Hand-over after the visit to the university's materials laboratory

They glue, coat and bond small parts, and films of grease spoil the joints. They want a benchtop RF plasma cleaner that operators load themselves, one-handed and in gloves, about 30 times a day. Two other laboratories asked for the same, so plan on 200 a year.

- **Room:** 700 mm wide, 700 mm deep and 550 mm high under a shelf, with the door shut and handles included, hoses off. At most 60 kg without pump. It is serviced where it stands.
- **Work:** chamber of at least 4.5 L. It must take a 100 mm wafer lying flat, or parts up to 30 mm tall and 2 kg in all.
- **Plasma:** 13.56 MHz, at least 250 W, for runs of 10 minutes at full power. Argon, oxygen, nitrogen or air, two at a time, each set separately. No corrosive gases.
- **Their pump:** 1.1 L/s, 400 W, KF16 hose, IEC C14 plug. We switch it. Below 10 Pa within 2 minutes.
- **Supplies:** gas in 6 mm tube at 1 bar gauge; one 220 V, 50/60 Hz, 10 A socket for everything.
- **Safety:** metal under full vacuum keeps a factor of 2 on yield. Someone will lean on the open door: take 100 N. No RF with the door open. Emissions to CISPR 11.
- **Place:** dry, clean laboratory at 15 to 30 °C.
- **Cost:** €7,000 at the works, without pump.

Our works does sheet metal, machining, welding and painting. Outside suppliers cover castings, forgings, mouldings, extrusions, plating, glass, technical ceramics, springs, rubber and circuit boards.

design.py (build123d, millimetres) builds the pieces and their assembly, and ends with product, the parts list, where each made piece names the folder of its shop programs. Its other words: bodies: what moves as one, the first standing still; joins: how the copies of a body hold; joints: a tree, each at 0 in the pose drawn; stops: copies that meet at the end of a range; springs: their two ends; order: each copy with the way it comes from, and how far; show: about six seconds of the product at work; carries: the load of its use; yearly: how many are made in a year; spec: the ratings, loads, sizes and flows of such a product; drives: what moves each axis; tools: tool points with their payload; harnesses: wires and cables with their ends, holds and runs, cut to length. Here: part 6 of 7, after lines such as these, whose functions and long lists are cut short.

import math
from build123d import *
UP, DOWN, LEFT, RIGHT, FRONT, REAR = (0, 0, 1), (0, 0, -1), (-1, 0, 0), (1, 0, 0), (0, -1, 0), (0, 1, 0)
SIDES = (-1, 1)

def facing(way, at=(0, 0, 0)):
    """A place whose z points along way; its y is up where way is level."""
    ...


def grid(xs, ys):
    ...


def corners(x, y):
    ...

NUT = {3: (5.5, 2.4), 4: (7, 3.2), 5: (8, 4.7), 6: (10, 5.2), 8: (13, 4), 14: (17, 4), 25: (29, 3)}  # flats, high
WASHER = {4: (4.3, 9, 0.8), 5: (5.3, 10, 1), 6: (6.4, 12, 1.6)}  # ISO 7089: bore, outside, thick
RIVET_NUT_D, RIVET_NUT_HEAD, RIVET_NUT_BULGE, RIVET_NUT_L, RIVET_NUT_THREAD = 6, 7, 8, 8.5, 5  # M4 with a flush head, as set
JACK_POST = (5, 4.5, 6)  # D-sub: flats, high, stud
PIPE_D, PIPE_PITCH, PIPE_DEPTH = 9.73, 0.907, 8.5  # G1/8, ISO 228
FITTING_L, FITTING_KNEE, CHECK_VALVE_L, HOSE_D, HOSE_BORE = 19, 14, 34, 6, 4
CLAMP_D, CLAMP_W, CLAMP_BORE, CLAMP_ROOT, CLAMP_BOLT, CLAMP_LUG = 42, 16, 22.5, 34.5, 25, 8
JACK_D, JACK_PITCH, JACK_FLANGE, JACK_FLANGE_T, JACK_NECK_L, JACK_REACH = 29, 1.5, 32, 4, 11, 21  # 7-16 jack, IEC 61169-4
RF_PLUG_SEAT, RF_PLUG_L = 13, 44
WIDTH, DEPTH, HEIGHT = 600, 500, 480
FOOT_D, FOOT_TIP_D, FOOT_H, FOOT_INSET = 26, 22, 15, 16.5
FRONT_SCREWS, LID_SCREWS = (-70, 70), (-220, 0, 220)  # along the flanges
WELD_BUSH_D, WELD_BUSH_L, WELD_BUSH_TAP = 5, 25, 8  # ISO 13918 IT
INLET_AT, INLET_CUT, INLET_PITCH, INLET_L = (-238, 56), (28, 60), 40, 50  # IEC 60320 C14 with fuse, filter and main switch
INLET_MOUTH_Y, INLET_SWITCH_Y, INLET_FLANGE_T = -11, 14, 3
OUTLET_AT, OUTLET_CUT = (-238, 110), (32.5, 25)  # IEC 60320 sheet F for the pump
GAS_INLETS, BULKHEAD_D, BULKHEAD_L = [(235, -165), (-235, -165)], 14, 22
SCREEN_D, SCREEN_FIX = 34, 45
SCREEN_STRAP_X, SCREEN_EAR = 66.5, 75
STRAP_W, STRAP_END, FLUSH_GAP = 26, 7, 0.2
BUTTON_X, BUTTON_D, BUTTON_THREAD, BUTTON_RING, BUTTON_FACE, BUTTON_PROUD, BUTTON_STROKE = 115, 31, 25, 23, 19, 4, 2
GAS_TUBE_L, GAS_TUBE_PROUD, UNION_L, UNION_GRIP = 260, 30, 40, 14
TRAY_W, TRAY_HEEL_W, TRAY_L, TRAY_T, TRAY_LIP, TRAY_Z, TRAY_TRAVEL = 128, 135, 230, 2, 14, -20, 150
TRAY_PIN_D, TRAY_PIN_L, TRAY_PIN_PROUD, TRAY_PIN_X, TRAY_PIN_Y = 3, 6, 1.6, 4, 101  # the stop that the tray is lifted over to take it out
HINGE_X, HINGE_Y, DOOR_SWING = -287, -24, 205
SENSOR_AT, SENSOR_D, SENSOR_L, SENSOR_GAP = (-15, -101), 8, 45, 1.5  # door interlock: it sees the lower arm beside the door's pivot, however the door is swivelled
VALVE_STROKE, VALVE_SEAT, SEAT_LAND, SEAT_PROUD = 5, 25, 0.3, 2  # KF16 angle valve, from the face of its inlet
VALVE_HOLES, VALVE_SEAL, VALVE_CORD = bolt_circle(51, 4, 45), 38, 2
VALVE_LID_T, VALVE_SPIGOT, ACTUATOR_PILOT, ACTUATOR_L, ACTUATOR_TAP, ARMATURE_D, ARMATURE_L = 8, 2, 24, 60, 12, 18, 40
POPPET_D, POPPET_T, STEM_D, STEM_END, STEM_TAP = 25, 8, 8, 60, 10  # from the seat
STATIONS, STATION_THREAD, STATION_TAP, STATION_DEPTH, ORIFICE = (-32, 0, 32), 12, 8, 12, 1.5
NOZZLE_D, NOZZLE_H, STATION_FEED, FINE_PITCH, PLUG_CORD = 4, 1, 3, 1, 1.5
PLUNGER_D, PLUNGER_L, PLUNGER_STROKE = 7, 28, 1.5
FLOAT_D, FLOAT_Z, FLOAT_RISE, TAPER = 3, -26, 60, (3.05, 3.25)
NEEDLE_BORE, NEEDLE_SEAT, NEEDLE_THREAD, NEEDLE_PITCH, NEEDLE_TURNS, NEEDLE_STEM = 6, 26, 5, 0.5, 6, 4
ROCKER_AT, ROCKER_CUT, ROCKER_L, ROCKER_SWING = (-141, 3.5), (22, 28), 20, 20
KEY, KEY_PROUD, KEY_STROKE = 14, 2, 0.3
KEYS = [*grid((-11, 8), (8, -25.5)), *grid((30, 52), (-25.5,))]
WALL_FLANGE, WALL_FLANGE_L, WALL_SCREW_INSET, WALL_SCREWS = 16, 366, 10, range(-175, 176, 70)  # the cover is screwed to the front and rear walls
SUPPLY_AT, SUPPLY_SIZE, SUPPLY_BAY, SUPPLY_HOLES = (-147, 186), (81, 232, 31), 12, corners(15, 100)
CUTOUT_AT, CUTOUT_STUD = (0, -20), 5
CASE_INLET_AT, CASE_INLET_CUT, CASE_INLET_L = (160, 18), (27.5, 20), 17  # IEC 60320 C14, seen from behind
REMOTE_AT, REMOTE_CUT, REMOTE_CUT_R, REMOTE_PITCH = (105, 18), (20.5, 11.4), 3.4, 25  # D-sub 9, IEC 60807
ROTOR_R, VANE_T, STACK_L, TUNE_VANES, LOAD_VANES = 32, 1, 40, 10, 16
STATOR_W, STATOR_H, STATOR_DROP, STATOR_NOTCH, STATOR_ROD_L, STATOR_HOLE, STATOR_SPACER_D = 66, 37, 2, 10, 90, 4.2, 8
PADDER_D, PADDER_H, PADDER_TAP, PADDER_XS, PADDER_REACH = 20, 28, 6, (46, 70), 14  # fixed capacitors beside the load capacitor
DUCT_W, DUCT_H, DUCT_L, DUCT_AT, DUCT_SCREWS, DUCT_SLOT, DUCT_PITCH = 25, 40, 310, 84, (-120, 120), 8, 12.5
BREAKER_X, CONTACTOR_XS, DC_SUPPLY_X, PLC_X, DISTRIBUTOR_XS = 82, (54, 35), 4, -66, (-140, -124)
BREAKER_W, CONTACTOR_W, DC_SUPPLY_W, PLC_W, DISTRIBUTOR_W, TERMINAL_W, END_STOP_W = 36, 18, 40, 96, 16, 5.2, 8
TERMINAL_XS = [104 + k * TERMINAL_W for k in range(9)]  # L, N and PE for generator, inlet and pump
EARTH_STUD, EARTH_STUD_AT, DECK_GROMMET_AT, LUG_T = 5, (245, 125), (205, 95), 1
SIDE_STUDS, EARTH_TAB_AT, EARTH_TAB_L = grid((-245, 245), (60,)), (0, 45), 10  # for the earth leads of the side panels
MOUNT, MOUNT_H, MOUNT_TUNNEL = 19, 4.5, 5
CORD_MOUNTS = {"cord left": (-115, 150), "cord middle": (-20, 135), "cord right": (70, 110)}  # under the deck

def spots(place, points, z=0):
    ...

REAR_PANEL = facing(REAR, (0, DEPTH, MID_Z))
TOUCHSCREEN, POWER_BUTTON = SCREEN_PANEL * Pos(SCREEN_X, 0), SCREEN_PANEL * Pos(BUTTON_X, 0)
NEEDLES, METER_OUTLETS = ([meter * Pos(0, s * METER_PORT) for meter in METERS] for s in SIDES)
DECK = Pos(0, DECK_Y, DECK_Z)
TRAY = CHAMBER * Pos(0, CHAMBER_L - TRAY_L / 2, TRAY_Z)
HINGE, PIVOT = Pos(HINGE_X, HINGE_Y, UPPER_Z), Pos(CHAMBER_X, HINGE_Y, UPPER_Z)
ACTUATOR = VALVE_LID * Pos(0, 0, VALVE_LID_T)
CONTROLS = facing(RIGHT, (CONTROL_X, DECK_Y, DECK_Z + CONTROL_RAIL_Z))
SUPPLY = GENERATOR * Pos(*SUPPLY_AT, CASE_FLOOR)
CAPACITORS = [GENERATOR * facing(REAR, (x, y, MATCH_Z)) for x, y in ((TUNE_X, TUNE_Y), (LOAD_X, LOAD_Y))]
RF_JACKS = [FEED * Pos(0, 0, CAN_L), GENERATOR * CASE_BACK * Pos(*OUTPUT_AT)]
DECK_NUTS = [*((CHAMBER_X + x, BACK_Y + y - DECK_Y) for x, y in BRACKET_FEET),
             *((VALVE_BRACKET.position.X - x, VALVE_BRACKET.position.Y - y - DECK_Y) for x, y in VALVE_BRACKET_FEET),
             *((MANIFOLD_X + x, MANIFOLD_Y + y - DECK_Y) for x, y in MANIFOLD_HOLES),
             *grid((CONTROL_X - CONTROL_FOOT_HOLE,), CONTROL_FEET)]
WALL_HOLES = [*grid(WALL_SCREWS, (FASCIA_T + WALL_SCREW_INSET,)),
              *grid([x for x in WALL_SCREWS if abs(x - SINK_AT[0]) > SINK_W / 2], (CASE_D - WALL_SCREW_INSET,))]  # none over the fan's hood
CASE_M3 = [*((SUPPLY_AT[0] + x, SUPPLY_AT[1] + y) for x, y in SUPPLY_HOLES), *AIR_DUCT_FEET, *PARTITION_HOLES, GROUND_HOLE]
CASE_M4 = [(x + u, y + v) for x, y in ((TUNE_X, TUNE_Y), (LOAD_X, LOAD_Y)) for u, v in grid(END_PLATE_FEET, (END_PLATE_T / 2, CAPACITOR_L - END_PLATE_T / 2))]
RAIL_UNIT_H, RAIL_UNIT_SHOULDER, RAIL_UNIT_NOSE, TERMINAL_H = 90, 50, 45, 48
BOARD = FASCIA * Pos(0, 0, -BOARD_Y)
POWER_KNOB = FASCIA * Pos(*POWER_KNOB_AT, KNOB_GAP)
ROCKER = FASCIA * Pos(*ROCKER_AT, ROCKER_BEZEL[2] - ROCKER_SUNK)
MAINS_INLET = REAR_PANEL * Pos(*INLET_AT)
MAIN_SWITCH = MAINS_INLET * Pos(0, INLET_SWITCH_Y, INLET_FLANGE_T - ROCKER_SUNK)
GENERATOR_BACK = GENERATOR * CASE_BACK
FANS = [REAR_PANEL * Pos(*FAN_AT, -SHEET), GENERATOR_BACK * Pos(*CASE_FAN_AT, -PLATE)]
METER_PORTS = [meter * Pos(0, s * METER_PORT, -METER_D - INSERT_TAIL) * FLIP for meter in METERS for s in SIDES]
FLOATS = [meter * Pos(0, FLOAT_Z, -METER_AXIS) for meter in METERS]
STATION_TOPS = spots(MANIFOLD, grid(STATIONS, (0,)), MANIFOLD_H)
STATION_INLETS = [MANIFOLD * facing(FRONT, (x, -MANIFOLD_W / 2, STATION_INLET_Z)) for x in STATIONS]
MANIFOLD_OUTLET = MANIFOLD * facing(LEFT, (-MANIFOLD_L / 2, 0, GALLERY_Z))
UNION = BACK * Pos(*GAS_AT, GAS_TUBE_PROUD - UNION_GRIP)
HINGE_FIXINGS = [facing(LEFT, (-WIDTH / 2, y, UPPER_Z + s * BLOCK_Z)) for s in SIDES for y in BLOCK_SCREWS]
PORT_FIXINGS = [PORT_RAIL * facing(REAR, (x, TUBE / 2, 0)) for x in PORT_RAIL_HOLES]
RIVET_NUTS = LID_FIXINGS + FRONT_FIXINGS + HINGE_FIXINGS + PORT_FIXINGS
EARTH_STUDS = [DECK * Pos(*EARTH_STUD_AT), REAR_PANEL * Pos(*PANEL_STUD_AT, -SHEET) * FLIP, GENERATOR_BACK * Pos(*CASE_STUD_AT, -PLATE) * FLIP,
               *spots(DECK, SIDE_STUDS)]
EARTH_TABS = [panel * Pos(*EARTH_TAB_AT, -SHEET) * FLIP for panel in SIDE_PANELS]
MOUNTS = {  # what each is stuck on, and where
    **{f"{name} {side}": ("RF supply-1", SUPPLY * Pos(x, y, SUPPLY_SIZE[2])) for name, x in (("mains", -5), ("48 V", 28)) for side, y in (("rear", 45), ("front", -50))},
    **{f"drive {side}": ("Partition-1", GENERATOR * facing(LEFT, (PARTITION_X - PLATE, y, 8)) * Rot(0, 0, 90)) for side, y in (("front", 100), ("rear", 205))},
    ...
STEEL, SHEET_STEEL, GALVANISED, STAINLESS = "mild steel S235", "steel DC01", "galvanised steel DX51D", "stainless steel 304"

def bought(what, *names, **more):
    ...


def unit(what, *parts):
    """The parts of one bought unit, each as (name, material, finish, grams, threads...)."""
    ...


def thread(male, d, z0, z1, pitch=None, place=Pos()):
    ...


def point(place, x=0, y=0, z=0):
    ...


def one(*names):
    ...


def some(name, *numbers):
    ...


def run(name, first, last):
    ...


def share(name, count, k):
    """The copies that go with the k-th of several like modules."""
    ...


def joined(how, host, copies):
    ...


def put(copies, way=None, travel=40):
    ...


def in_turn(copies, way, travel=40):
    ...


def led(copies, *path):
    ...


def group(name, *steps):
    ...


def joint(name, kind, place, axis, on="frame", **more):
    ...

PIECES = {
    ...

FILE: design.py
    **bought("blind rivet nut M4, knurled, flush head", "Rivet nut", material="cold-heading steel C10C", finish="zinc steel", grams=1.1, set=True,
             threads=[thread(False, 4, RIVET_NUT_THREAD - RIVET_NUT_L, -RIVET_NUT_L)]),
    **unit("weld tab 6.3 x 0.8", ("Earth tab", STEEL, "copper", 0.8)),
    **unit("weld stud M6 x 8", ("Foot stud", STEEL, "steel", 2, thread(True, 6, 0, 8))),
    **unit("weld bush M3, 5 x 25, ISO 13918 IT", ("Weld bush", STEEL, "steel", 3.5, thread(False, 3, WELD_BUSH_L, WELD_BUSH_L - WELD_BUSH_TAP))),
    **unit("conical rubber foot 26 x 15 with M6 insert", ("Foot", "rubber NR", "black rubber", 12, thread(False, 6, FOOT_H, FOOT_H - 9))),
    **unit("hardened dowel pin 5 x 28, ISO 8734 C1", ("Hinge pin", "stainless steel 420", "stainless steel", 4.3)),
    **unit("hardened dowel pin 5 x 20, ISO 8734 C1", ("Stop pin", "stainless steel 420", "stainless steel", 3)),
    **unit("plain bush 5 x 7 x 10, sintered bronze", ("Arm bush", "sintered bronze", "bronze", 1.5)),
    **unit("thrust ball bearing F5-10M, 5 x 10 x 4", ("Thrust cage", "bearing steel 100Cr6", "steel", 0.8), ("Thrust race", "bearing steel 100Cr6", "steel", 0.5)),
    **unit("clip bearing 6 for sheet 1.5", ("Panel bush", "acetal (POM)", "black plastic", 0.2)),
    **unit("spacer 3.2 x 6 x 6", ("Board spacer", "brass", "nickel", 1)),
    **unit("grommet 9 in 13", ("Grommet", "rubber EPDM", "black rubber", 0.7)),
    **unit("cable tie mount 19 x 19, self-adhesive", ("Tie mount", "PA6", "white plastic", 0.7)),
    **unit("glass ball 3", ("Float", "glass", "black plastic", 0.04)),
    **unit("hot-surface label, ISO 7010 W017, side 30, self-adhesive", ("Warning label", "PC", "#f9a800 plastic", 0.1)),
    **bought("silicon wafer 100", "Wafer", material="crystal silicon", finish="#55596a metal", grams=9.6, prop=True),

    **unit("KF16 centring ring, stainless", ("Centring ring", STAINLESS, "stainless steel", 3)),
    **unit("KF16 bolted clamp, plain half", ("Clamp cap", "aluminium", "aluminium", 20)),
    **unit("KF16 bolted clamp, tapped half", ("Clamp saddle", "aluminium", "aluminium", 20,
                                              *(thread(False, 4, 0.5, CLAMP_LUG, place=facing(REAR, (s * CLAMP_BOLT, 0, 0))) for s in SIDES))),
    **unit("pull solenoid actuator 60 x 60, 24 V 24 W, with suppressor diode, 65 N at 5 and 120 N closed",
           ("Valve actuator", "steel", "zinc steel", 980, *(thread(False, 4, 0, ACTUATOR_TAP, place=Pos(*at)) for at in VALVE_HOLES)),
           ("Armature", "steel", "nickel", 80, thread(True, 4, 0, 2 - STEM_TAP))),
    **unit("Pirani gauge transmitter KF16, 24 V 1 W, with set-point relay", ("Pirani gauge", STAINLESS, "stainless steel", 150)),
    **unit("solenoid valve actuator M12 x 1, 24 V 4 W, with suppressor diode, spring closed, FKM tip",
           ("Solenoid", "stainless steel 430", "black plastic", 85, thread(True, STATION_THREAD, 0, 1 - STATION_TAP, FINE_PITCH)), ("Solenoid plunger", "stainless steel 430", "stainless steel", 8)),
    **unit("hose fitting G1/8 for 6 tube, with FKM seal", ("Hose fitting", "stainless steel 316", "stainless steel", 16, thread(True, PIPE_D, 0, 1 - PIPE_DEPTH, PIPE_PITCH))),
    **unit("check valve G1/8 for 6 tube, opens at 1 bar, FKM seals", ("Check valve", "stainless steel 316", "stainless steel", 32, thread(True, PIPE_D, 0, 1 - PIPE_DEPTH, PIPE_PITCH))),
    **unit("swivel elbow fitting G1/8 for 6 tube, with FKM seal", ("Elbow fitting", "stainless steel 316", "stainless steel", 28, thread(True, PIPE_D, 0, 1 - PIPE_DEPTH, PIPE_PITCH))),
    **unit("sintered vent filter G1/8", ("Vent filter", "stainless steel 316", "stainless steel", 10, thread(True, PIPE_D, 0, 1 - PIPE_DEPTH, PIPE_PITCH))),
    **unit("compression union for 6 tube", ("Gas union", "stainless steel 316", "stainless steel", 38)),
    **unit("bulkhead union M14 x 1 for 6 tube", ("Gas inlet", "stainless steel 316", "stainless steel", 30, thread(True, BULKHEAD_D, 0, -14, 1))),
    **unit("panel nut M14 x 1", ("Gas inlet nut", "stainless steel 316", "stainless steel", 3, thread(False, BULKHEAD_D, 0, NUT[14][1], 1))),

    **unit("touchscreen panel 7 inch, 24 V 6 W, RS-485",
           ("Touchscreen", "ABS", "#63686a plastic", 520, *(thread(False, 4, -SCREEN_D, 8 - SCREEN_D, place=Pos(*at)) for at in corners(SCREEN_STRAP_X, SCREEN_FIX))),
           ("Touchscreen glass", "glass", "#2169d2 plastic", 60)),
    **unit("latching push button switch 25, ring lamp 24 V, 5 A", ("Power switch", STAINLESS, "chrome", 40, thread(True, BUTTON_THREAD, 0, -20, 1)),
           ("Power lamp ring", "PC", "#f0302c plastic", 1), ("Power button", STAINLESS, "#f2f2f2 metal", 8)),
    **unit("panel nut M25 x 1", ("Power switch nut", "brass", "nickel", 6, thread(False, BUTTON_THREAD, 0, NUT[25][1], 1))),
    **unit("inductive proximity switch M8 x 1, 24 V, PNP 200 mA, range 4 on all metals", ("Door sensor", STAINLESS, "stainless steel", 15, thread(True, SENSOR_D, 0, SENSOR_L, 1))),
    **unit("7-16 jack, four-hole flange, slotted post, 50 ohm, 2.7 kV", ("RF jack", "brass", "silver", 100, thread(True, JACK_D, JACK_NECK_L, JACK_REACH, JACK_PITCH))),
    **unit("louvred contact band in a solder sleeve, for a 5 pin, 40 A", ("Contact band", "beryllium copper", "silver", 0.25)),
    **unit("7-16 plug for RG-393", ("RF plug", "brass", "silver", 130, thread(False, JACK_D, 0, JACK_REACH - RF_PLUG_SEAT, JACK_PITCH))),
    **unit("top-hat rail 35 x 7.5", ("DIN rail", "steel", "zinc steel", 105)),
    **unit("slotted wiring duct 25 x 40", ("Wiring duct", "PVC", "grey plastic", 45)),
    **unit("lid for wiring duct 25", ("Duct lid", "PVC", "grey plastic", 15)),
    **unit("circuit breaker, two poles, C6 230 V", ("Breaker", "PA6 V0", "white plastic", 210)),
    **unit("contactor, two poles, 230 V 16 A, coil 24 V 2 W with suppressor", ("Contactor", "PA6 V0", "light grey plastic", 130)),
    **unit("rail power supply 230 V to 24 V 60 W", ("Control supply", "PC V0", "dark grey plastic", 330)),
    **unit("PLC 24 V, 8 inputs, 8 relay outputs 2 A, 2 analogue inputs, RS-485", ("PLC", "PC-ABS V0", "#3c4650 plastic", 330)),
    **unit("distribution block, 16 ways on one potential, 17 A", ("Distributor", "PA6 V0", "#2f7a4a plastic", 40)),
    **unit("rail terminal 2.5 mm2", ("Terminal", "PA6 V0", "grey plastic", 8)),
    **unit("rail earth terminal 2.5 mm2", ("Earth terminal", "PA6 V0", "#7fb52c plastic", 11)),
    **unit("rail end stop", ("End stop", "PA6", "dark grey plastic", 6)),
    **unit("fan with motor 120 x 25, 24 V 4 W", ("Cabinet fan", "PBT-GF30", "black plastic", 110), ("Cabinet fan rotor", "PBT-GF30", "black plastic", 55)),
    **unit("fan with motor 80 x 25, 48 V 4 W", ("Generator fan", "PBT-GF30", "black plastic", 60), ("Generator fan rotor", "PBT-GF30", "black plastic", 30)),
    **unit("IEC C14 inlet with fuse, mains filter and two-pole rocker switch, 250 V 6 A",
           ("Mains inlet", "PA6 V0", "black plastic", 110), ("Main switch rocker", "PC", "#c0281e plastic", 3)),
    **unit("IEC C14 inlet, snap-in, 250 V 10 A", ("Generator inlet", "PA6 V0", "black plastic", 9)),
    **unit("IEC sheet F outlet, snap-in, 250 V 10 A", ("Pump outlet", "PA6 V0", "black plastic", 12)),
    **unit("D-sub 9 socket", ("Remote socket", "steel", "nickel", 8, *(thread(False, 3, 0, -5, place=Pos(s * REMOTE_PITCH / 2, 0)) for s in SIDES))),
    **unit("D-sub jack post M3", ("Jack post", "brass", "nickel", 1, thread(True, 3, 0, -JACK_POST[2]))),
    **unit("power supply 230 V to 48 V 500 W", ("RF supply", "aluminium", "aluminium", 900, *(thread(False, 3, 0, 6, place=Pos(*at)) for at in SUPPLY_HOLES))),
    **unit("RF amplifier module 13.56 MHz, 48 V, 300 W out", ("Amplifier", "copper", "nickel", 520)),
    **unit("ceramic transmitting capacitor 300 pF, 7.5 kV, M4 ends",
           ("Padder", "ceramic steatite", "#b5482f ceramic", 24, thread(False, 4, 0, PADDER_TAP), thread(False, 4, PADDER_H, PADDER_H - PADDER_TAP))),
    **bought("thermal cut-out 75 C, M3 stud", "Thermal cut-out", "Chamber cut-out", material="brass", finish="nickel", grams=6, threads=[thread(True, 3, 0, -CUTOUT_STUD)]),
    **unit("display module 3.2 inch, 3.3 V", ("Display", "PC", "#d8dce2 plastic", 25), ("Display glass", "glass", "#2f7ad8 plastic", 10)),
    **unit("tactile switch 12 x 12 x 7.3", ("Key switch", "PA6", "black plastic", 0.8), ("Key stem", "acetal (POM)", "black plastic", 0.2)),
    **unit("rotary encoder 12, detented, D shaft 6", ("Encoder", "zinc", "zinc steel", 4), ("Encoder shaft", "aluminium", "aluminium", 1.5)),
    **unit("rocker switch, two poles, lit, 250 V 16 A", ("Rocker switch", "PA6 V0", "black plastic", 12), ("Rocker", "PC", "#1f38b8 plastic", 3)),
}

RAIL_UNITS = [*one("Breaker", "Control supply", "PLC"), *run("Distributor", 1, 2), *run("Contactor", 1, 2), *run("Terminal", 1, 6), *run("Earth terminal", 1, 3), *run("End stop", 1, 2)]
POSTS = ["Hinge post-1", *run("Post", 1, 3)]  # front left, front right, rear left, rear right
TAB_POSTS = [POSTS[k] for k in (2, 0, 0, 2, 1, 3, 3, 1, 3, 2, 2, 3)]
TAB_RAILS = [rail for rail in ("Base side rail-1", "Top side rail-1", "Base side rail-2", "Top side rail-2", "Base rail-2", "Cross rail-3") for _ in SIDES]
RIVETED = [*(rail for rail in ("Base rail-2", "Base rail-1", "Cross rail-2", "Cross rail-3") for _ in LID_SCREWS),
           *(post for post in (POSTS[0], POSTS[0], "Upright-1", POSTS[1], "Upright-1", POSTS[1]) for _ in FRONT_SCREWS), *(POSTS[0] for _ in HINGE_FIXINGS),
           *("Port rail-1" for _ in PORT_FIXINGS)]
KF_PAIRS = [("Port stub-1", "Valve stub-1"), ("Port stub-2", "Pirani gauge-1"), ("Port stub-3", "Valve stub-2")]

JOINS = [
    # Frame: MIG, ground flush outside
    *(join for k in (1, 2) for join in joined("weld", f"Base rail-{k}", run("Base side rail", 1, 2))),
    *(join for k, name in enumerate(POSTS) for join in joined("weld", name, [
        f"Base rail-{k // 2 + 1}", f"Base side rail-{k % 2 + 1}", f"Cross rail-{k // 2 + 2}", f"Top side rail-{k % 2 + 1}", f"Post cap-{k % 2 * 2 + k // 2 + 1}"])),
    *joined("weld", "Cross rail-1", [*POSTS[:2], "Upright-1", *run("Deck bearer", 1, 2)]),
    ["Upright-1", "Cross rail-2", "weld"], ["Deck bearer-1", "Post-2", "weld"], ["Deck bearer-2", "Post-3", "weld"],
    *joined("weld", "Port rail-1", [*run("Deck bearer", 1, 2), *run("Post cap", 5, 6)]),
    *([tab, host, "weld"] for hosts in (TAB_POSTS, TAB_RAILS) for tab, host in zip(run("Corner tab", 1, 12), hosts)),
    # Stud welds, by capacitor discharge, which leaves the far face unmarked
    *([f"Tab standoff-{k}", f"Corner tab-{k}", "weld"] for k in range(1, 13)),
    *([f"Foot stud-{k}", f"Base rail-{1 + k % 2}", "weld"] for k in range(1, 5)),
    *joined("weld", "Lower panel-1", run("Weld bush", 1, 4)), *([f"Earth tab-{k}", f"Side panel-{k}", "weld"] for k in (1, 2)),
    # Rivet nuts, upset after the frame is coated
    *([f"Rivet nut-{k}", host, "stake"] for k, host in enumerate(RIVETED, 1)),
    # Chamber and foreline: TIG. Ports, rails and hangers are welded on the vacuum side while their walls lie open, the flange last, from inside its mouth;
    # the shells and the back are butt welded from outside, right through, on an argon purge. Valve and bellows: brazed in the vacuum furnace
    ["Chamber shell-1", "Chamber shell-2", "weld"],
    *(join for end in one("Chamber flange", "Chamber back") for join in joined("weld", end, run("Chamber shell", 1, 2))),
    *joined("weld", "Chamber back-1", ["Gas tube-1", *run("Port stub", 1, 2)]),
    *joined("weld", "Chamber shell-1", run("Tray rail", 1, 2)),
    *joined("weld", "Chamber shell-2", ["Tube stay-1", *run("Hanger", 1, 4)]),
    *joined("weld", "Foreline elbow-1", ["Port stub-3", "Bellows cuff-1"]), *joined("braze", "Foreline bellows-1", one("Bellows cuff", "Pump port")),
    *joined("braze", "Valve body-1", run("Valve stub", 1, 2)), ["Valve bellows-1", "Valve lid-1", "braze"],  # its other end is brazed to the poppet, which moves
    ["Gas union-1", "Gas tube-1", "crimp"],  # its nut swages the ferrule on the tube
    *([end, f"{half}-{k}", "clamp"] for k, ends in enumerate(KF_PAIRS, 1) for end in ends for half in ("Clamp cap", "Clamp saddle")),
    # Clinched fasteners: the sheet flows into a groove as they are pressed in
    *joined("press", "Floor-1", run("Floor nut", 1, 6)),
    *([f"Rail nut-{k}", f"Generator rail-{k}", "press"] for k in (1, 2)),
    *joined("press", "Deck-1", [*some("Earth stud", 1, 4, 5), *run("Deck nut", 1, len(DECK_NUTS))]),
    *(join for k, strap in enumerate([*run("Screen strap", 1, 2), *run("Meter strap", 1, 2)], 1) for join in joined("press", strap, share("Ear nut", 2, k))),
    *joined("press", "Control plate-1", run("Control plate nut", 1, 6)),
    *joined("press", "Rear panel-1", ["Earth stud-2", *run("Inlet nut", 1, 2)]),
    *joined("press", "Generator chassis-1", ["Earth stud-3", *run("Case nut", 1, 10), *run("Wall nut", 1, len(WALL_HOLES)), *run("Stop nut", 1, 2), *run("Board standoff", 1, 6)]),
    *joined("press", "Partition-1", run("Partition nut", 1, 6)), *joined("press", "Air duct-1", run("Air duct nut", 1, 4)),
    # Door, controls and generator
    *joined("glue", "Door-1", run("Door handle", 1, 2)),  # epoxy: each handle holds 1100 N at 2 MPa
    *joined("glue", "Door-1", run("Pivot screw", 1, 2)), *([f"Pin screw-{k}", f"Hinge block-{k}", "glue"] for k in (1, 2)),  # medium threadlocker
    *joined("glue", "Poppet-1", one("Armature", "Seat screw")),  # threadlocker of a vacuum grade
    *joined("press", "Hinge arm-1", run("Arm bush", 1, 4)), *([f"Stop pin-{k}", f"Hinge block-{k}", "press"] for k in (1, 2)),
    ["Wafer-1", "Tray-1", "rests"], ["Touchscreen glass-1", "Touchscreen-1", "glue"], ["Warning label-1", "Door-1", "glue"],
    *([f"{part}-{k}", f"{host}-{k}", "press"] for part, host in (("Tray stop", "Tray rail"), ("Seat bush", "Needle seat")) for k in (1, 2)),
    *([f"Rotor bush-{k}", f"End plate-{k}", "glue"] for k in range(1, 5)),  # epoxy, in a jig that sets their height over the plate's foot
    *joined("snap", "DIN rail-1", RAIL_UNITS), *([f"Duct lid-{k}", f"Wiring duct-{k}", "snap"] for k in (1, 2)),
    ["Pump outlet-1", "Rear panel-1", "snap"], ["Generator inlet-1", "Generator chassis-1", "snap"], ["Rocker switch-1", "Generator front-1", "snap"],
    ["Grommet-1", "Partition-1", "snap"], ["Grommet-2", "Deck-1", "snap"], ["Grommet-3", "Air duct-1", "snap"],
    *joined("snap", "Generator chassis-1", run("Panel bush", 1, 2)),
    *([f"Tie mount-{k}", host, "glue"] for k, (host, _) in enumerate(MOUNTS.values(), 1)),
    *joined("solder", "Control board-1", [*one("Display", "Encoder"), *run("Key switch", 1, 6)]), *joined("solder", "Coupler board-1", run("Filter coil", 1, 2)),
    *([f"Key-{k}", f"Key stem-{k}", "press"] for k in range(1, 7)),
    *([f"Knob cap-{k}", f"Match knob-{k}", "glue"] for k in (1, 2)),
    *joined("solder", "Matching coil-1", run("Coil terminal", 1, 2)), ["RF jack-2", "Output strap-1", "solder"],
    ["Output strap-1", "Contact leaf-1", "solder"], ["Ground strap-1", "Contact leaf-2", "solder"], ["Contact band-1", "Feedthrough rod-1", "solder"],
]

GAS_VALVES, MATCHES = ("gas valve 1", "gas valve 2", "vent valve"), ("tune", "load")
ROTOR_VANES = {"tune": run("Rotor vane", 1, TUNE_VANES), "load": run("Rotor vane", TUNE_VANES + 1, TUNE_VANES + LOAD_VANES)}
STATOR_VANES = {"tune": run("Stator vane", 1, TUNE_VANES + 1), "load": run("Stator vane", TUNE_VANES + 2, TUNE_VANES + LOAD_VANES + 2)}

BODIES = {
    "frame": ["Base rail-1"],
    "door swing": ["Hinge arm-1", *run("Arm bush", 1, 4), "Thrust race-1", "Thrust cage-2", "Pivot spacer-1"],
    "door swivel": [*one("Door", "Window", "Window O-ring", "Window cushion", "Window ring", "Window screen", "Warning label"), *run("Ring screw", 1, 3),
                    *run("Window screen screw", 1, 3), *run("Door handle", 1, 2), *run("Pivot screw", 1, 2), "Thrust race-2", "Pivot spacer-2"],
    "tray": one("Tray", "Wafer"),
    "pump valve": one("Poppet", "Seat disc", "Seat washer", "Seat screw", "Armature"),
    **{name: some("Solenoid plunger", k) for k, name in enumerate(GAS_VALVES, 1)},
    **{f"needle {k}": [f"{name}-{k}" for name in ("Needle", "Needle O-ring", "Flow knob", "Flow knob screw")] for k in (1, 2)},
    **{f"float {k}": some("Float", k) for k in (1, 2)},
    **{name: [*(f"{part}-{k}" for part in ("Rotor nut", "Friction washer", "Drag spring", "Coupling", "Match knob", "Knob cap", "Match knob screw")), *share("Coupling screw", 2, k),
              *one(f"{name.title()} shaft", f"{name.title()} rotor shaft"), *vanes, *run(f"{name.title()} rotor spacer", 1, len(vanes) - 1)]
       for k, (name, vanes) in enumerate(ROTOR_VANES.items(), 1)},
    "power knob": one("Encoder shaft", "Power knob", "Power knob screw"),
    **{f"key {k}": [f"Key stem-{k}", f"Key-{k}"] for k in range(1, 7)},
    "rocker": one("Rocker"),
    "main switch": one("Main switch rocker"),
    "power button": one("Power button"),
    "cabinet fan": one("Cabinet fan rotor"),
    "generator fan": one("Generator fan rotor"),
}

DOOR_OPEN = {"door swing": 110}

JOINTS = [
    joint("door swing", "hinge", HINGE, DOWN, range=[0, DOOR_SWING], holds_by="hand"),
    joint("door swivel", "hinge", PIVOT, UP, on="door swing", after=DOOR_OPEN, holds_by="hand"),
    joint("tray", "slide", TRAY, FRONT, range=[0, TRAY_TRAVEL], after=DOOR_OPEN),
    joint("pump valve", "slide", ACTUATOR * Pos(0, 0, ACTUATOR_L / 2), REAR, range=[0, VALVE_STROKE]),
    *(joint(name, "slide", place, UP, range=[0, PLUNGER_STROKE]) for name, place in zip(GAS_VALVES, STATION_TOPS)),
    *(joint(f"needle {k}", "screw", place, FRONT, pitch=NEEDLE_PITCH, range=[-360, 360 * (NEEDLE_TURNS - 1)],
            holds_by=[f"Needle O-ring-{k}", f"Needle seat-{k}"]) for k, place in enumerate(NEEDLES, 1)),
    *(joint(f"float {k}", "slide", place, UP, range=[0, FLOAT_RISE], holds_by="load") for k, place in enumerate(FLOATS, 1)),
    *(joint(name, "hinge", CAPACITORS[k - 1], REAR, holds_by=[f"Friction washer-{k}", f"End plate-{2 * k - 1}"]) for k, name in enumerate(MATCHES, 1)),
    joint("power knob", "hinge", POWER_KNOB, REAR, holds_by=one("Encoder", "Encoder shaft")),
    *(joint(f"key {k}", "slide", place, REAR, range=[0, KEY_STROKE]) for k, place in enumerate(spots(BOARD, KEYS), 1)),
    joint("rocker", "hinge", ROCKER, RIGHT, range=[0, ROCKER_SWING], holds_by=one("Rocker switch", "Rocker")),
    joint("main switch", "hinge", MAIN_SWITCH, LEFT, range=[0, ROCKER_SWING], holds_by=one("Mains inlet", "Main switch rocker")),
    joint("power button", "slide", POWER_BUTTON, REAR, range=[0, BUTTON_STROKE]),
    joint("cabinet fan", "hinge", FANS[0], FRONT),
    joint("generator fan", "hinge", FANS[1], FRONT),
]


def mounts_on(copy, way):
    return put([f"Tie mount-{k}" for k, (host, place) in enumerate(MOUNTS.values(), 1) if host == copy and place.z_axis.direction == Vector(way)], way)


def meter_steps(k):
    """A flowmeter is built on the bench and goes in from behind its panel."""
    return [
        group(f"needle {k}", put(f"Needle-{k}"), put(f"Needle O-ring-{k}", REAR), put(f"Bonnet-{k}", FRONT)),
        group(f"meter strap {k}", put(f"Meter strap-{k}"), put(share("Ear nut", 2, k + 2), REAR)),
        group(f"needle seat {k}", put(f"Needle seat-{k}"), *in_turn([f"Seat bush-{k}", *share("Seat O-ring", 2, k)[::-1]], FRONT)),
        group(f"port insert {k}", put(f"Port insert-{k}"), put(f"Insert O-ring-{k}", FRONT)),
        group(f"flowmeter {k}", put(f"Flowmeter block-{k}"), *in_turn([f"@needle seat {k}", f"@port insert {k}"], REAR, 50),
              put(f"Float-{k}", UP, 130), put(f"Plug O-ring-{k}", UP), put(f"Flowmeter plug-{k}", UP),
              put(f"@needle {k}", FRONT), put(f"Flow knob-{k}", FRONT), put(f"Flow knob screw-{k}", DOWN),
              put(f"@meter strap {k}", REAR), put(share("Meter screw", 2, k), REAR), put([f"Hose fitting-{k}", f"Elbow fitting-{k}"], REAR)),
        led(f"@flowmeter {k}", (0, 80, 0), (100 * SIDES[k - 1], 0, 0)), put(share("Ear screw", 2, k + 2), FRONT),
    ]


def capacitor_steps(k, *last):
    """Stator and rotor are stacked together, vane by vane, from the front plate; the stator's nuts are tightened with feeler strips in the gaps."""
    name, plates, bushes = MATCHES[k - 1], share("End plate", 2, k), share("Rotor bush", 2, k)
    washers, nuts = ([share(part, 2, 4 * k - n) for n in (3, 2, 1, 0)] for part in ("Plate washer", "Plate nut"))
    stators, rotors = STATOR_VANES[name], ROTOR_VANES[name]
    rotor_spacers = run(f"{name.title()} rotor spacer", 1, len(rotors) - 1)
    layers = [share("Stator nut", 2, 2 * k - 1), f"{name.title()} rotor shaft-1", stators[0]]
    for n, rotor in enumerate(rotors):
        layers += [[rotor, *share(f"{name.title()} stator spacer", 2, n + 1)], [stators[n + 1], *rotor_spacers[n:n + 1]]]
    layers.append([f"Rotor nut-{k}", *share("Stator nut", 2, 2 * k)])
    return [
        group(f"{name} rear plate", put(plates[1]), put([bushes[1], *share("Leaf nut", 2, k)], FRONT),
              *in_turn([f"Contact leaf-{k}", ("Output strap-1", "Ground strap-1")[k - 1], share("Leaf screw", 2, k)], REAR)),
        group(f"{name} capacitor", put(plates[0]), put([bushes[0], *share("Stator rod", 2, k)], REAR), *in_turn([washers[0], nuts[0]], FRONT),
              *in_turn([washers[1], nuts[1], *layers, nuts[2], washers[2], f"@{name} rear plate", washers[3], nuts[3]], REAR, STATOR_ROD_L),
              put(share("Base nut", 4, k), REAR, 15), put(f"Coil terminal-{k}", (FRONT, REAR)[k - 1]),
              *in_turn([f"{part}-{k}" for part in ("Friction washer", "Drag spring", "Coupling")], FRONT), put(f"Coupling screw-{2 * k}", UP), *last),
    ]


FRAME_STEPS = [
    group("port rail", put("Port rail-1"), put("Post cap-5", LEFT), put("Post cap-6", RIGHT)),
    put("Base rail-1"), put("Base side rail-1", LEFT), put("Base side rail-2", RIGHT), put("Base rail-2", REAR), put(POSTS, UP),
    put("Cross rail-1", FRONT), put("Upright-1", UP), put(run("Deck bearer", 1, 2), UP), put("@port rail", UP), put(run("Cross rail", 2, 3), UP),
    put(run("Top side rail", 1, 2), UP), put(run("Post cap", 1, 4), UP), put(run("Foot stud", 1, 4), DOWN),
    *(put(share(name, 4, k), way) for name in ("Corner tab", "Tab standoff") for k, way in enumerate((LEFT, RIGHT, REAR), 1)),
    *(put([f"Rivet nut-{k}" for k, place in enumerate(RIVET_NUTS, 1) if place.z_axis.direction == Vector(way)], way) for way in (FRONT, REAR, LEFT, RIGHT)),
    put(run("Foot", 1, 4), DOWN), mounts_on("Cross rail-1", REAR),
    group("floor", put("Floor-1"), put(run("Floor nut", 1, 6), DOWN), put(run("Generator rail", 1, 2), UP), put(run("Rail screw", 1, 6), UP),
          put(run("Rail nut", 1, 2), DOWN), put(run("Generator stop", 1, 2), UP), put(run("Stop screw", 1, 2), UP), mounts_on("Floor-1", UP)),
    put("@floor", UP), put(run("Lid shim", 1, 6), UP, 15), put(run("Lid screw", 4, 6), REAR), put(run("Lid screw", 1, 3), FRONT),
    group("lower panel", put("Lower panel-1"), *in_turn([run("Weld bush", 1, 4), "Reveal-1", run("Reveal screw", 1, 4)], REAR)),
    put("@lower panel", FRONT), put(one("Chamber panel", "Screen panel"), FRONT), put(run("Front shim", 1, 12), REAR, 15),
    put(run("Front screw", 1, 6), RIGHT), put(run("Front screw", 7, 12), LEFT),
]

FRONT_STEPS = [
    *meter_steps(1), *meter_steps(2),
    group("touchscreen", put(one("Touchscreen", "Touchscreen glass")), put(run("Screen strap", 1, 2), REAR), put(run("Ear nut", 1, 4), REAR), put(run("Strap screw", 1, 4), REAR)),
    put("@touchscreen", REAR), put(run("Ear screw", 1, 4), FRONT),
    put(one("Power switch", "Power lamp ring", "Power button"), FRONT, 50), put("Power switch nut-1", REAR, 50),
    group("door sensor", put("Door sensor-1"), put("Sensor nut-1", FRONT)), put("@door sensor", FRONT), put("Sensor nut-2", REAR),
    group("deck", put("Deck-1"), put("Grommet-2", UP), put([*some("Earth stud", 1, 4, 5), *run("Deck nut", 1, len(DECK_NUTS))], DOWN),
          *in_turn([some(name, 1, 4, 5) for name in ("Earth washer", "Earth nut")], UP), mounts_on("Deck-1", UP), mounts_on("Deck-1", DOWN)),
    put("@deck", UP, 280), put(run("Deck screw", 1, 6), UP),
]

CHAMBER_STEPS = [
    group("upper shell", put("Chamber shell-2"), put(["Tube stay-1", *run("Hanger", 1, 4)], DOWN, 80)),
    group("chamber back", put("Chamber back-1"), put(run("Port stub", 1, 2), REAR), put("Gas tube-1", FRONT, 50)),
    group("electrode", put("Electrode-1"), put(run("Electrode pillar", 1, 4), UP)),
    group("feedthrough", put("Feedthrough rod-1"), put("Contact band-1", REAR), *in_turn(one("Rod O-ring", "Feedthrough sleeve"), FRONT, 60)),
    *(group(f"tray rail {k}", put(f"Tray rail-{k}"), put(f"Tray stop-{k}", DOWN)) for k in (1, 2)),
    group("chamber", put("Chamber shell-1"), *in_turn(["@tray rail 1", "@tray rail 2", "@upper shell"], UP), put("@chamber back", REAR, 250), put("Chamber flange-1", FRONT),
          *in_turn(["Sleeve O-ring-1", "@feedthrough", *one("Feedthrough collar", "Disc spring", "Feedthrough can")], REAR),
          put(run("Can screw", 1, 3), REAR), put(one("RF jack", "Chamber cut-out"), REAR), put(run("Jack screw", 1, 4), REAR),
          led("@electrode", (0, 0, -2), (0, -260, 0)), put(run("Insulator", 1, 4), DOWN), put(run("Hanger screw", 1, 4), DOWN), put("Electrode screw-1", FRONT, 260),
          put("Door O-ring-1", FRONT)),
    put("@chamber", FRONT, 330), put(run("Flange screw", 1, 4), REAR), mounts_on("Chamber shell-1", RIGHT),
    led("Chamber bracket-1", (0, 70, 0), (0, 0, 260)), put(run("Bracket screw", 1, 2), UP, 20), put(run("Bracket screw", 3, 4), REAR),
    group("valve body", put("Valve body-1"), put("Valve stub-1", FRONT), put("Valve stub-2", RIGHT)),
    group("bellows unit", put("Valve lid-1"), *in_turn(one("Valve bellows", "Poppet"), FRONT, 70)),
    group("valve insert", put("@bellows unit"), *in_turn(one("Valve spring", "Stem guide"), REAR, 60),
          put(one("Valve actuator", "Armature"), REAR), *in_turn(one("Seat disc", "Seat washer", "Seat screw"), FRONT)),
    group("pump valve", put("@valve body"), put("Valve O-ring-1", REAR), put("@valve insert", REAR, 70), put("Valve bracket-1", DOWN),
          put([*run("Valve screw", 1, 2), *run("Lower valve screw", 1, 2)], FRONT, 28)),
    *(group(f"KF seal {k}", put(f"Centring ring-{k}"), put(f"KF O-ring-{k}", RIGHT if k == 3 else REAR)) for k in (1, 2, 3)),
    *(step for k, part, s in ((2, "Pirani gauge-1", -1), (1, "@pump valve", 1)) for step in (
        put(f"@KF seal {k}", REAR), put(part, REAR), led(f"Clamp saddle-{k}", (-32 * s, 0, 0), (0, 240, 0)),
        put(f"Clamp cap-{k}", (s, 0, 0), 60), put(share("Clamp screw", 2, k), (s, 0, 0), 60))),
    put(run("Valve bracket screw", 1, 2), UP, 20), put("@KF seal 3", RIGHT),
    group("pump port", put("Bellows cuff-1"), *in_turn(one("Foreline bellows", "Pump port"), REAR)),
    group("foreline", put("Foreline elbow-1"), put("Port stub-3", LEFT), put("@pump port", REAR)),
    put("@foreline", RIGHT), put("Clamp saddle-3", DOWN, 30), put("Clamp cap-3", UP), put(share("Clamp screw", 2, 3), UP),
    put("Port bracket-1", REAR, 60), put([*run("Port screw", 1, 3), *run("Port bracket screw", 1, 2)], REAR), put("Gas union-1", REAR),
    group("manifold", put("Manifold-1"), put(run("Solenoid O-ring", 1, 3), UP), *(put([f"Solenoid-{k}", f"Solenoid plunger-{k}"], UP) for k in (1, 2, 3)),
          put(["Vent filter-1", *run("Check valve", 1, 2)], FRONT), put("Hose fitting-3", LEFT)),
    put("@manifold", UP, 260), put(run("Manifold screw", 1, 2), UP, 60),
]

CONTROL_STEPS = [
    group("controls", put("Control plate-1"), put(run("Control plate nut", 1, 6), LEFT), put(["DIN rail-1", *run("Wiring duct", 1, 2)], RIGHT),
          put(run("Mounting screw", 1, 6), RIGHT, 50), *in_turn(RAIL_UNITS, RIGHT, 90)),
    put("@controls", UP, 260), put(run("Control plate screw", 1, 3), UP),
]

DOOR_STEPS = [
    group("door", put("Door-1"), put(run("Door handle", 1, 2), FRONT), *in_turn(one("Window O-ring", "Window", "Window cushion", "Window ring"), FRONT),
          put(run("Ring screw", 1, 3), FRONT), put("Warning label-1", FRONT), put("Window screen-1", REAR), put(run("Window screen screw", 1, 3), REAR)),
    *(group(f"hinge block {k}", put(f"Hinge block-{k}"), put(f"Stop pin-{k}", way)) for k, way in ((1, UP), (2, DOWN))),
    group("door and arm", put("Hinge arm-1"), put(some("Arm bush", 1, 3), DOWN), put(some("Arm bush", 2, 4), UP),
          put(["Thrust cage-2", "Thrust race-2", "Pivot spacer-1"], UP), put(["Thrust cage-1", "Thrust race-1", "Pivot spacer-2"], DOWN), put("@door", FRONT, 60),
          *(put(f"{name}{k}", way) for name in ("Pivot screw-", "@hinge block ", "Hinge pin-") for k, way in ((1, DOWN), (2, UP))), put(run("Pin screw", 1, 2), LEFT)),
    group("tray", put("Tray-1"), put("Wafer-1", UP)), led("@tray", (0, 1 - TRAY_TRAVEL, 0), (0, 0, TRAY_PIN_PROUD + FLUSH_GAP), (0, -130, 0)),
    put("@door and arm", FRONT, 60), put(run("Hinge screw", 1, 4), LEFT),
]

UNDER_FLANGE = (0, -WALL_FLANGE, 0), (0, 0, 100)  # the way in of what stands against the generator's rear wall

GENERATOR_STEPS = [
    *capacitor_steps(1),
    *capacitor_steps(2, *in_turn(one("Padder link", "Link nut"), REAR), put(run("Padder", 1, 2), DOWN), put(run("Padder screw", 1, 2), UP)),
    group("control board", put("Control board-1"), put(one("Display", "Display glass"), FRONT), put(one("Encoder", "Encoder shaft"), FRONT),
          *(put([f"Key switch-{k}", f"Key stem-{k}"], FRONT) for k in range(1, 7)), put(run("Key", 1, 6), FRONT)),
    group("coupler board", put("Coupler board-1"), put(run("Filter coil", 1, 2), UP)),
    group("amplifier", put("Air duct-1"), put(run("Air duct nut", 1, 4), UP), put("Grommet-3", LEFT), put("Heat sink-1", DOWN, 60),
          put(run("Heat sink screw", 1, 3), LEFT), put(run("Heat sink screw", 4, 6), RIGHT),
          put([*one("Amplifier", "Thermal cut-out"), *run("Board spacer", 1, 4)], UP), put("@coupler board", UP),
          put([*run("Amplifier screw", 1, 4), *run("Coupler board screw", 1, 4)], UP)),
    group("partition", put("Partition-1"), put(run("Partition nut", 1, 3), UP), put(run("Partition nut", 4, 6), DOWN), put("Grommet-1", RIGHT),
          mounts_on("Partition-1", LEFT)),
    group("RF supply", put("RF supply-1"), mounts_on("RF supply-1", UP)),
    group("generator", put("Generator chassis-1"), put(run("Case nut", 1, 3), RIGHT), put(run("Case nut", 4, 6), LEFT), put(run("Wall nut", 1, len(WALL_HOLES)), DOWN),
          put([*run("Case nut", 7, 10), *run("Stop nut", 1, 2), *run("Board standoff", 1, 6)], FRONT),
          put("Earth stud-3", REAR), *in_turn(["Earth washer-3", "Earth nut-3"], FRONT),
          put("Generator front-1", FRONT), put(run("Generator handle", 1, 2), FRONT), put([*run("Handle screw", 1, 4), *run("Panel bush", 1, 2)], REAR, 20),
          put(one("Rocker switch", "Rocker"), FRONT), put("@control board", REAR), put(run("Board screw", 1, 6), REAR),
          put("Power knob-1", FRONT), put("Power knob screw-1", DOWN, 16),
          led(one("Generator fan", "Generator fan rotor"), *UNDER_FLANGE), put(run("Fan screw", 5, 8), REAR), put(run("Fan nut", 5, 8), FRONT),
          led("@tune capacitor", *UNDER_FLANGE), led("@load capacitor", (0, WALL_FLANGE, 0), (0, 0, 100)), put([*run("Base screw", 1, len(CASE_M4)), *run("Padder screw", 3, 4)], DOWN),
          put("Matching coil-1", UP, 100), put("RF jack-2", REAR), put(run("Jack screw", 5, 8), REAR),
          led("@amplifier", *UNDER_FLANGE), *in_turn(["@RF supply", "@partition"], UP, 100), put(run("Chassis screw", 1, len(CASE_M3)), DOWN),
          put("Generator inlet-1", REAR), put("Remote socket-1", FRONT), put(run("Jack post", 1, 2), REAR),
          put("Ground nut-1", UP, 10), led("Earth nut-8", (0, -10, 0), (0, 0, 70)), put(one("Tune shaft", "Load shaft"), FRONT, 240), put(some("Coupling screw", 1, 3), UP),
          put("Match knob-1", FRONT), put("Match knob screw-1", RIGHT, 16), put("Match knob-2", FRONT), put("Match knob screw-2", DOWN, 16), put(run("Knob cap", 1, 2), FRONT),
          put("Generator cover-1", UP, 100), put(run("Cover screw", 1, 3), LEFT), put(run("Cover screw", 4, 6), RIGHT), put(run("Cover screw", 7, 9 + len(WALL_HOLES)), UP)),
    put("@generator", FRONT, 400), put(run("Stop screw", 3, 4), REAR), put(run("RF plug", 1, 2), REAR),
]

CLOSING_STEPS = [
    group("rear panel", put("Rear panel-1"), put("Earth stud-2", REAR), *in_turn(["Earth washer-2", "Earth nut-2"], FRONT),
          put(run("Inlet nut", 1, 2), FRONT), put(one("Cabinet fan", "Cabinet fan rotor"), FRONT), put("Fan guard-1", FRONT),
          put(one("Mains inlet", "Main switch rocker"), REAR, 60), put(run("Inlet screw", 1, 2), REAR),
          put(["Pump outlet-1", *run("Gas inlet", 1, 2), *run("Fan screw", 1, 4)], REAR, 60),
          put([*run("Gas inlet nut", 1, 2), *run("Fan nut", 1, 4)], FRONT)),
    put("@rear panel", REAR, 90), put(run("Panel screw", 9, 12), REAR),
    put(some("Earth nut", 6, 9, 10), UP), led("Earth nut-7", (0, -30, 0), (100, 0, 0)), led(run("Duct lid", 1, 2), (30, 0, 0), (0, 0, 15), (150, 0, 0)),
    put("Top panel-1", UP), put(run("Lid shim", 7, 12), UP, 15),
    *(led(copy, (0, way * 50, 0), (0, 0, -30), (-WIDTH, 0, 0)) for first, way in ((7, 1), (10, -1)) for copy in run("Lid screw", first, first + 2)),
    *(step for k, s in enumerate(SIDES, 1) for step in (
        group(f"side panel {k}", put(f"Side panel-{k}"), put(f"Earth tab-{k}", (-s, 0, 0))), *in_turn([f"@side panel {k}", share("Panel screw", 4, k)], (s, 0, 0)))),
]


def end(copy, by, place, out, z=0, **more):
    return {"on": copy, "by": by, "at": point(place, z=z), "out": out, **more}


def clamps(copy, x, side, pitch=TERMINAL_W, h=RAIL_UNIT_H, z=28):
    """A row of screw terminals on the upper (1) or lower (-1) side of a unit on the rail."""
    return end(copy, "ferrule", CONTROLS * Pos(x, side * h / 2), (0, 0, side), z, row=REAR, pitch=pitch)


def terminals(k, side):
    """The k-th set of L, N and PE; only L and N are wired on the upper side."""
    return clamps(f"Terminal-{2 * k}", TERMINAL_XS[3 * k - 2] - (side > 0) * TERMINAL_W / 2, side, h=TERMINAL_H)


def bars(side):
    """The blocks for +24 V and for 0 V; each has two tiers of four ways on its upper (1) and its lower (-1) side."""
    ways = grid((24, 32), [(n - 1.5) * DISTRIBUTOR_W / 4 for n in range(4)])
    faces = [CONTROLS * Pos(x, side * RAIL_UNIT_H / 2) for x in DISTRIBUTOR_XS]
    return {name: end(f"Distributor-{k}", "ferrule", face, (0, 0, side), 28, row=REAR, pins={str(n): point(face, x, z=z) for n, (z, x) in enumerate(ways, 1)})
            for k, (name, face) in enumerate(zip(("plus", "minus"), faces), 1)}


def iec_tabs(copy, by, place, z, live):
    """The tabs behind an IEC 60320 socket: earth in the middle, L at x = live seen from outside with the earth pin up, N opposite."""
    return end(copy, by, place, FRONT, z, row=RIGHT, pins={pin: point(place, x, z=z) for pin, x in (("L", live), ("PE", 0), ("N", -live))})


def earth_lug(k, out, stud):
    """A ring between the two nuts of the k-th earth stud."""
    return end(f"Earth stud-{k}", "ring M5", EARTH_STUDS[k - 1], out, WASHER[5][2] + NUT[5][1], row=stud)


def supply_terminals(side):
    """Mains at the front (-1) of the RF supply, 48 V at its rear (1)."""
    return end("RF supply-1", "ferrule", SUPPLY * Pos(0, side * (SUPPLY_SIZE[1] / 2 - SUPPLY_BAY)), (0, side, 0), 22, row=RIGHT, pitch=7.5)


def in_duct(side, z=28, **xs):
    """Breakouts in the upper (1) or lower (-1) duct."""
    return {name: {"at": point(CONTROLS, x, side * DUCT_AT, z), "along": REAR} for name, x in xs.items()}


def trunk(side, *via):
    return {"via": list(via), "in": f"Wiring duct-{1 + (side > 0)}"}


def drop(side, breakout, x, unit, z=28):
    """Along the duct and out through the slot nearest to a unit."""
    slot = round(x / DUCT_PITCH) * DUCT_PITCH
    return {"via": [breakout, 0, *(point(CONTROLS, slot, side * y, z) for y in (DUCT_AT, DUCT_AT - DUCT_W / 2 - 4)), unit], "dressed": True}


def mounted(bundle, *names):
    """Ties that hold a bundle of that diameter on its mounts."""
    return {name: {"tie": f"Tie mount-{k}", "at": point(place, z=MOUNT_H + bundle / 2), "along": [round(v, 3) for v in place.y_axis.direction]}
            for k, (name, (_, place)) in enumerate(MOUNTS.items(), 1) if name in names}


def socket(board, ref):
    return {"board": f"{board} board-1", "ref": ref}


def coax(a, b, net, amps):
    return {"kind": "coax RG-316", "d": 2.5, "from": a, "to": b, "cores": [[net, "1", "1", "white", amps], ["GND", "2", "2", "black", amps]]}


def signal_cable(kind, d, load, first, *cores):
    """From the stripped ends in the duct, numbered on from first, to a load; each core as (net, the load's pin, colour, amps)."""
    return {"kind": kind, "d": d, "from": "tails", "to": load, "cores": [[net, str(k), str(pin), colour, amps] for k, (net, pin, colour, amps) in enumerate(cores, first)]}


def hose(name, after, start, finish, *way):
    return {"name": name, "after": after, "ends": {"a": start, "b": finish}, "holds": mounted(HOSE_D, *way), "runs": [["a", *way, "b"]],
            "cables": [{"kind": "PTFE hose 6x4", "d": HOSE_D, "from": "a", "to": "b"}]}


def mains_pair(nets, a, b, amps):
    """Live and neutral: pins L and N of a socket, 1 and 2 of a row of terminals."""
    pins = ("LN" if name in ("inlet", "outlet") else "12" for name in (a, b))
    return [[net, f"{a}.{p}", f"{b}.{q}", f"1 mm2 {colour}", amps] for net, colour, p, q in zip(nets, ("brown", "blue"), *pins)]


def beside_mains(*wires):
    """Low-voltage wires that share a duct with the mains are insulated for it."""
    return [[net, a, b, f"{size} 600 V", amps] for net, a, b, size, amps in wires]


EARTH, PLUS, MINUS, SIGNAL = "1 mm2 green-yellow", "AWG22 red", "AWG22 black", "AWG22 white"
FAN_PLUG_AT = point(SUPPLY, 38, 90, SUPPLY_SIZE[2] + 6)

# Supplies and loads
#   220 V, 4.5 A: inlet with fuse, filter and main switch, terminals, breaker; from there the 24 V supply and both contactors.
#     Contactor 1 (coil on the door's interlock) feeds the generator, 2.3 A; contactor 2 (PLC output) the pump outlet, 1.9 A.
#     Each contactor has two poles and one end of its coil on either side: the coil is fed from below and returns to 0 V above.
#     Earth: inlet to the deck's stud and the earth terminals; leads to the generator and to the rear and side panels, which come off.
#     Frame, chamber and fixed panels are bonded by their screws, on masked faces.
#   24 V, 2.5 A: control supply, power switch, one block for +24 V and one for 0 V; touchscreen, PLC, cabinet fan, gauge and door sensor.
#     PLC outputs: pump valve 1 A, gas and vent valves 0.17 A each, pump contactor, RF enable. PLC inputs: door, pressure, RF on.
#     Two interlocks, each enough alone and neither through the PLC's program: the door sensor and the chamber's cut-out in series hold contactor 1,
#     so the generator has no mains with the door open or the chamber too hot; the gauge's set-point contact, in series with a PLC relay, feeds RF enable.
#     The screens of the gauge's and the remote cable end on the shells of their plugs.
#   48 V, 10 A, in the generator: inlet, rocker switch, RF supply; amplifier and control board.
#     The board's 0.5 A fuse covers its own 5 V and 3.3 V, the generator's fan and the amplifier's bias, which the heat sink's cut-out breaks.
#   13.56 MHz: the control board's exciter, 25 mW, runs while RF enable is on; amplifier, 300 W; the coupler board's filter and bridge;
#     7-16 jacks, cable, feedthrough, electrode; back by chamber and braid. This matches a discharge of 5 to 20 ohms behind sheaths of 80 to 200 pF.
#     The controller reads forward and reflected power from the bridge and sets the amplifier's gain.
HARNESSES = [
    *(hose(f"Gas {k} supply", "@rear panel", end(f"Gas inlet-{k}", "fitting", REAR_PANEL * Pos(*GAS_INLETS[k - 1]), FRONT, -BULKHEAD_L),
           end(f"Hose fitting-{k}", "fitting", METER_PORTS[2 * k - 2], REAR, FITTING_L),
           142, f"floor rear {k}", 91, f"floor middle {k}", 91, f"floor front {k}", 142) for k in (1, 2)),
    *(hose(f"Gas {k} metered", "@manifold", end(f"Elbow fitting-{k}", "fitting", METER_PORTS[2 * k - 1] * Pos(0, -FITTING_L), UP, FITTING_KNEE),
           end(f"Check valve-{k}", "fitting", STATION_INLETS[k - 1], FRONT, CHECK_VALVE_L),
           122, f"crossbar outer {k}", between, f"crossbar inner {k}", 148, point(STATION_INLETS[k - 1], z=100)) for k, between in ((1, 113), (2, 76))),
    hose("Chamber gas", "@manifold", end("Hose fitting-3", "fitting", MANIFOLD_OUTLET, LEFT, FITTING_L), end("Gas union-1", "fitting", UNION, REAR, UNION_L),
         335, [-66, 210, 300], [-40, 300, 390], [-65, 350, 412]),
    {"name": "RF cable", "after": "RF plug-2",
     "ends": {name: end(f"RF jack-{k}", "mould", RF_JACKS[k - 1], REAR, RF_PLUG_SEAT + RF_PLUG_L, drawn=f"RF plug-{k}") for k, name in ((1, "chamber"), (2, "generator"))},
     "runs": [["generator", 495, [55, 468, 160], [-45, 440, 256], [-135, 425, 372], "chamber"]],
     "cables": [{"kind": "coax RG-393", "d": 9.9, "from": "generator", "to": "chamber"}]},
    {"name": "Mains in", "after": "@rear panel",
     "ends": {"inlet": iec_tabs("Mains inlet-1", "spade 6.3", MAINS_INLET * Pos(0, INLET_MOUTH_Y), -INLET_L, -9), "x": terminals(2, -1),
              "deck": earth_lug(1, REAR, UP)},
     "holds": {"fork": {"at": [232, 412, 298], "along": FRONT}},
     "runs": [["inlet", 28, "fork"], ["fork", 100, "x"], ["fork", 56, "deck"]],
     "wires": [*mains_pair(("L", "N"), "inlet", "x", 4.5), ["PE", "inlet.PE", "deck.1", EARTH], ["PE", "deck.1", "x.3", EARTH]]},
    {"name": "Panel earth", "after": "@rear panel", "ends": {"x": clamps("Earth terminal-3", TERMINAL_XS[-1], 1, h=TERMINAL_H), "panel": earth_lug(2, LEFT, FRONT)},
     "runs": [["x", 135, [180, 440, 402], "panel"]], "wires": [["PE", "x.1", "panel.1", EARTH]]},
    *({"name": f"Side earth {k}", "after": f"@side panel {k}",  # its ring goes on before its nut, its spade as the panel is offered up
       "ends": {"deck": earth_lug(k + 3, FRONT, UP), "panel": end(f"Earth tab-{k}", "spade 6.3", EARTH_TABS[k - 1], (-s, 0, 0), EARTH_TAB_L, row=REAR)},
       "runs": [["deck", 145, "panel"]], "wires": [["PE", "deck.1", "panel.1", EARTH]]} for k, s in enumerate(SIDES, 1)),
    {"name": "Pump feed", "after": "@rear panel",
     "ends": {"x": terminals(3, -1), "outlet": iec_tabs("Pump outlet-1", "spade 6.3", REAR_PANEL * Pos(*OUTLET_AT), -22, 9)},
     "runs": [["x", 148, [190, 400, 312], [228, 425, 358], "outlet"]],
     "wires": [*mains_pair(("PUMP_L", "PUMP_N"), "x", "outlet", 1.9), ["PE", "x.3", "outlet.PE", EARTH]]},
    {"name": "Generator cord", "after": "@generator",
     "ends": {"plug": end("Generator inlet-1", "C13", GENERATOR_BACK * Pos(*CASE_INLET_AT), REAR, 2.5, row=RIGHT), "x": terminals(1, -1)},
     "holds": mounted(6.5, *CORD_MOUNTS),
     "runs": [["plug", 140, [-155, 436, 195], "cord left", 100, "cord middle", 100, "cord right", 260, [170, 352, 215], point(DECK, *DECK_GROMMET_AT), "x"]],
     "cables": [{"kind": "3x0.75 mains cable", "d": 6.2, "from": "x", "to": "plug",
                 "cores": [["GEN_L", "1", "L", "brown", 2.3], ["GEN_N", "2", "N", "blue", 2.3], ["PE", "3", "PE", "green-yellow", 0]]}]},
    {"name": "Mains upper", "after": "@controls",
     "ends": {"gen": terminals(1, 1), "in": terminals(2, 1), "pump": terminals(3, 1), "q": clamps("Breaker-1", BREAKER_X, 1, BREAKER_W / 2),
              **{f"k{k}": clamps(f"Contactor-{k}", x, 1, z=34) for k, x in enumerate(CONTACTOR_XS, 1)}},
     "holds": in_duct(1, a=64, b=88),
     "runs": [trunk(1, "a", 0, "b"), *(drop(1, "a", x, f"k{k}") for k, x in enumerate(CONTACTOR_XS, 1)), drop(1, "b", BREAKER_X - 3, "q"),
              *(drop(1, "b", x, name) for x, name in zip(TERMINAL_XS[::3], ("gen", "in", "pump")))],
     "wires": [*mains_pair(("L", "N"), "in", "q", 4.5), *mains_pair(("GEN_L", "GEN_N"), "k1", "gen", 2.3), *mains_pair(("PUMP_L", "PUMP_N"), "k2", "pump", 1.9)]},
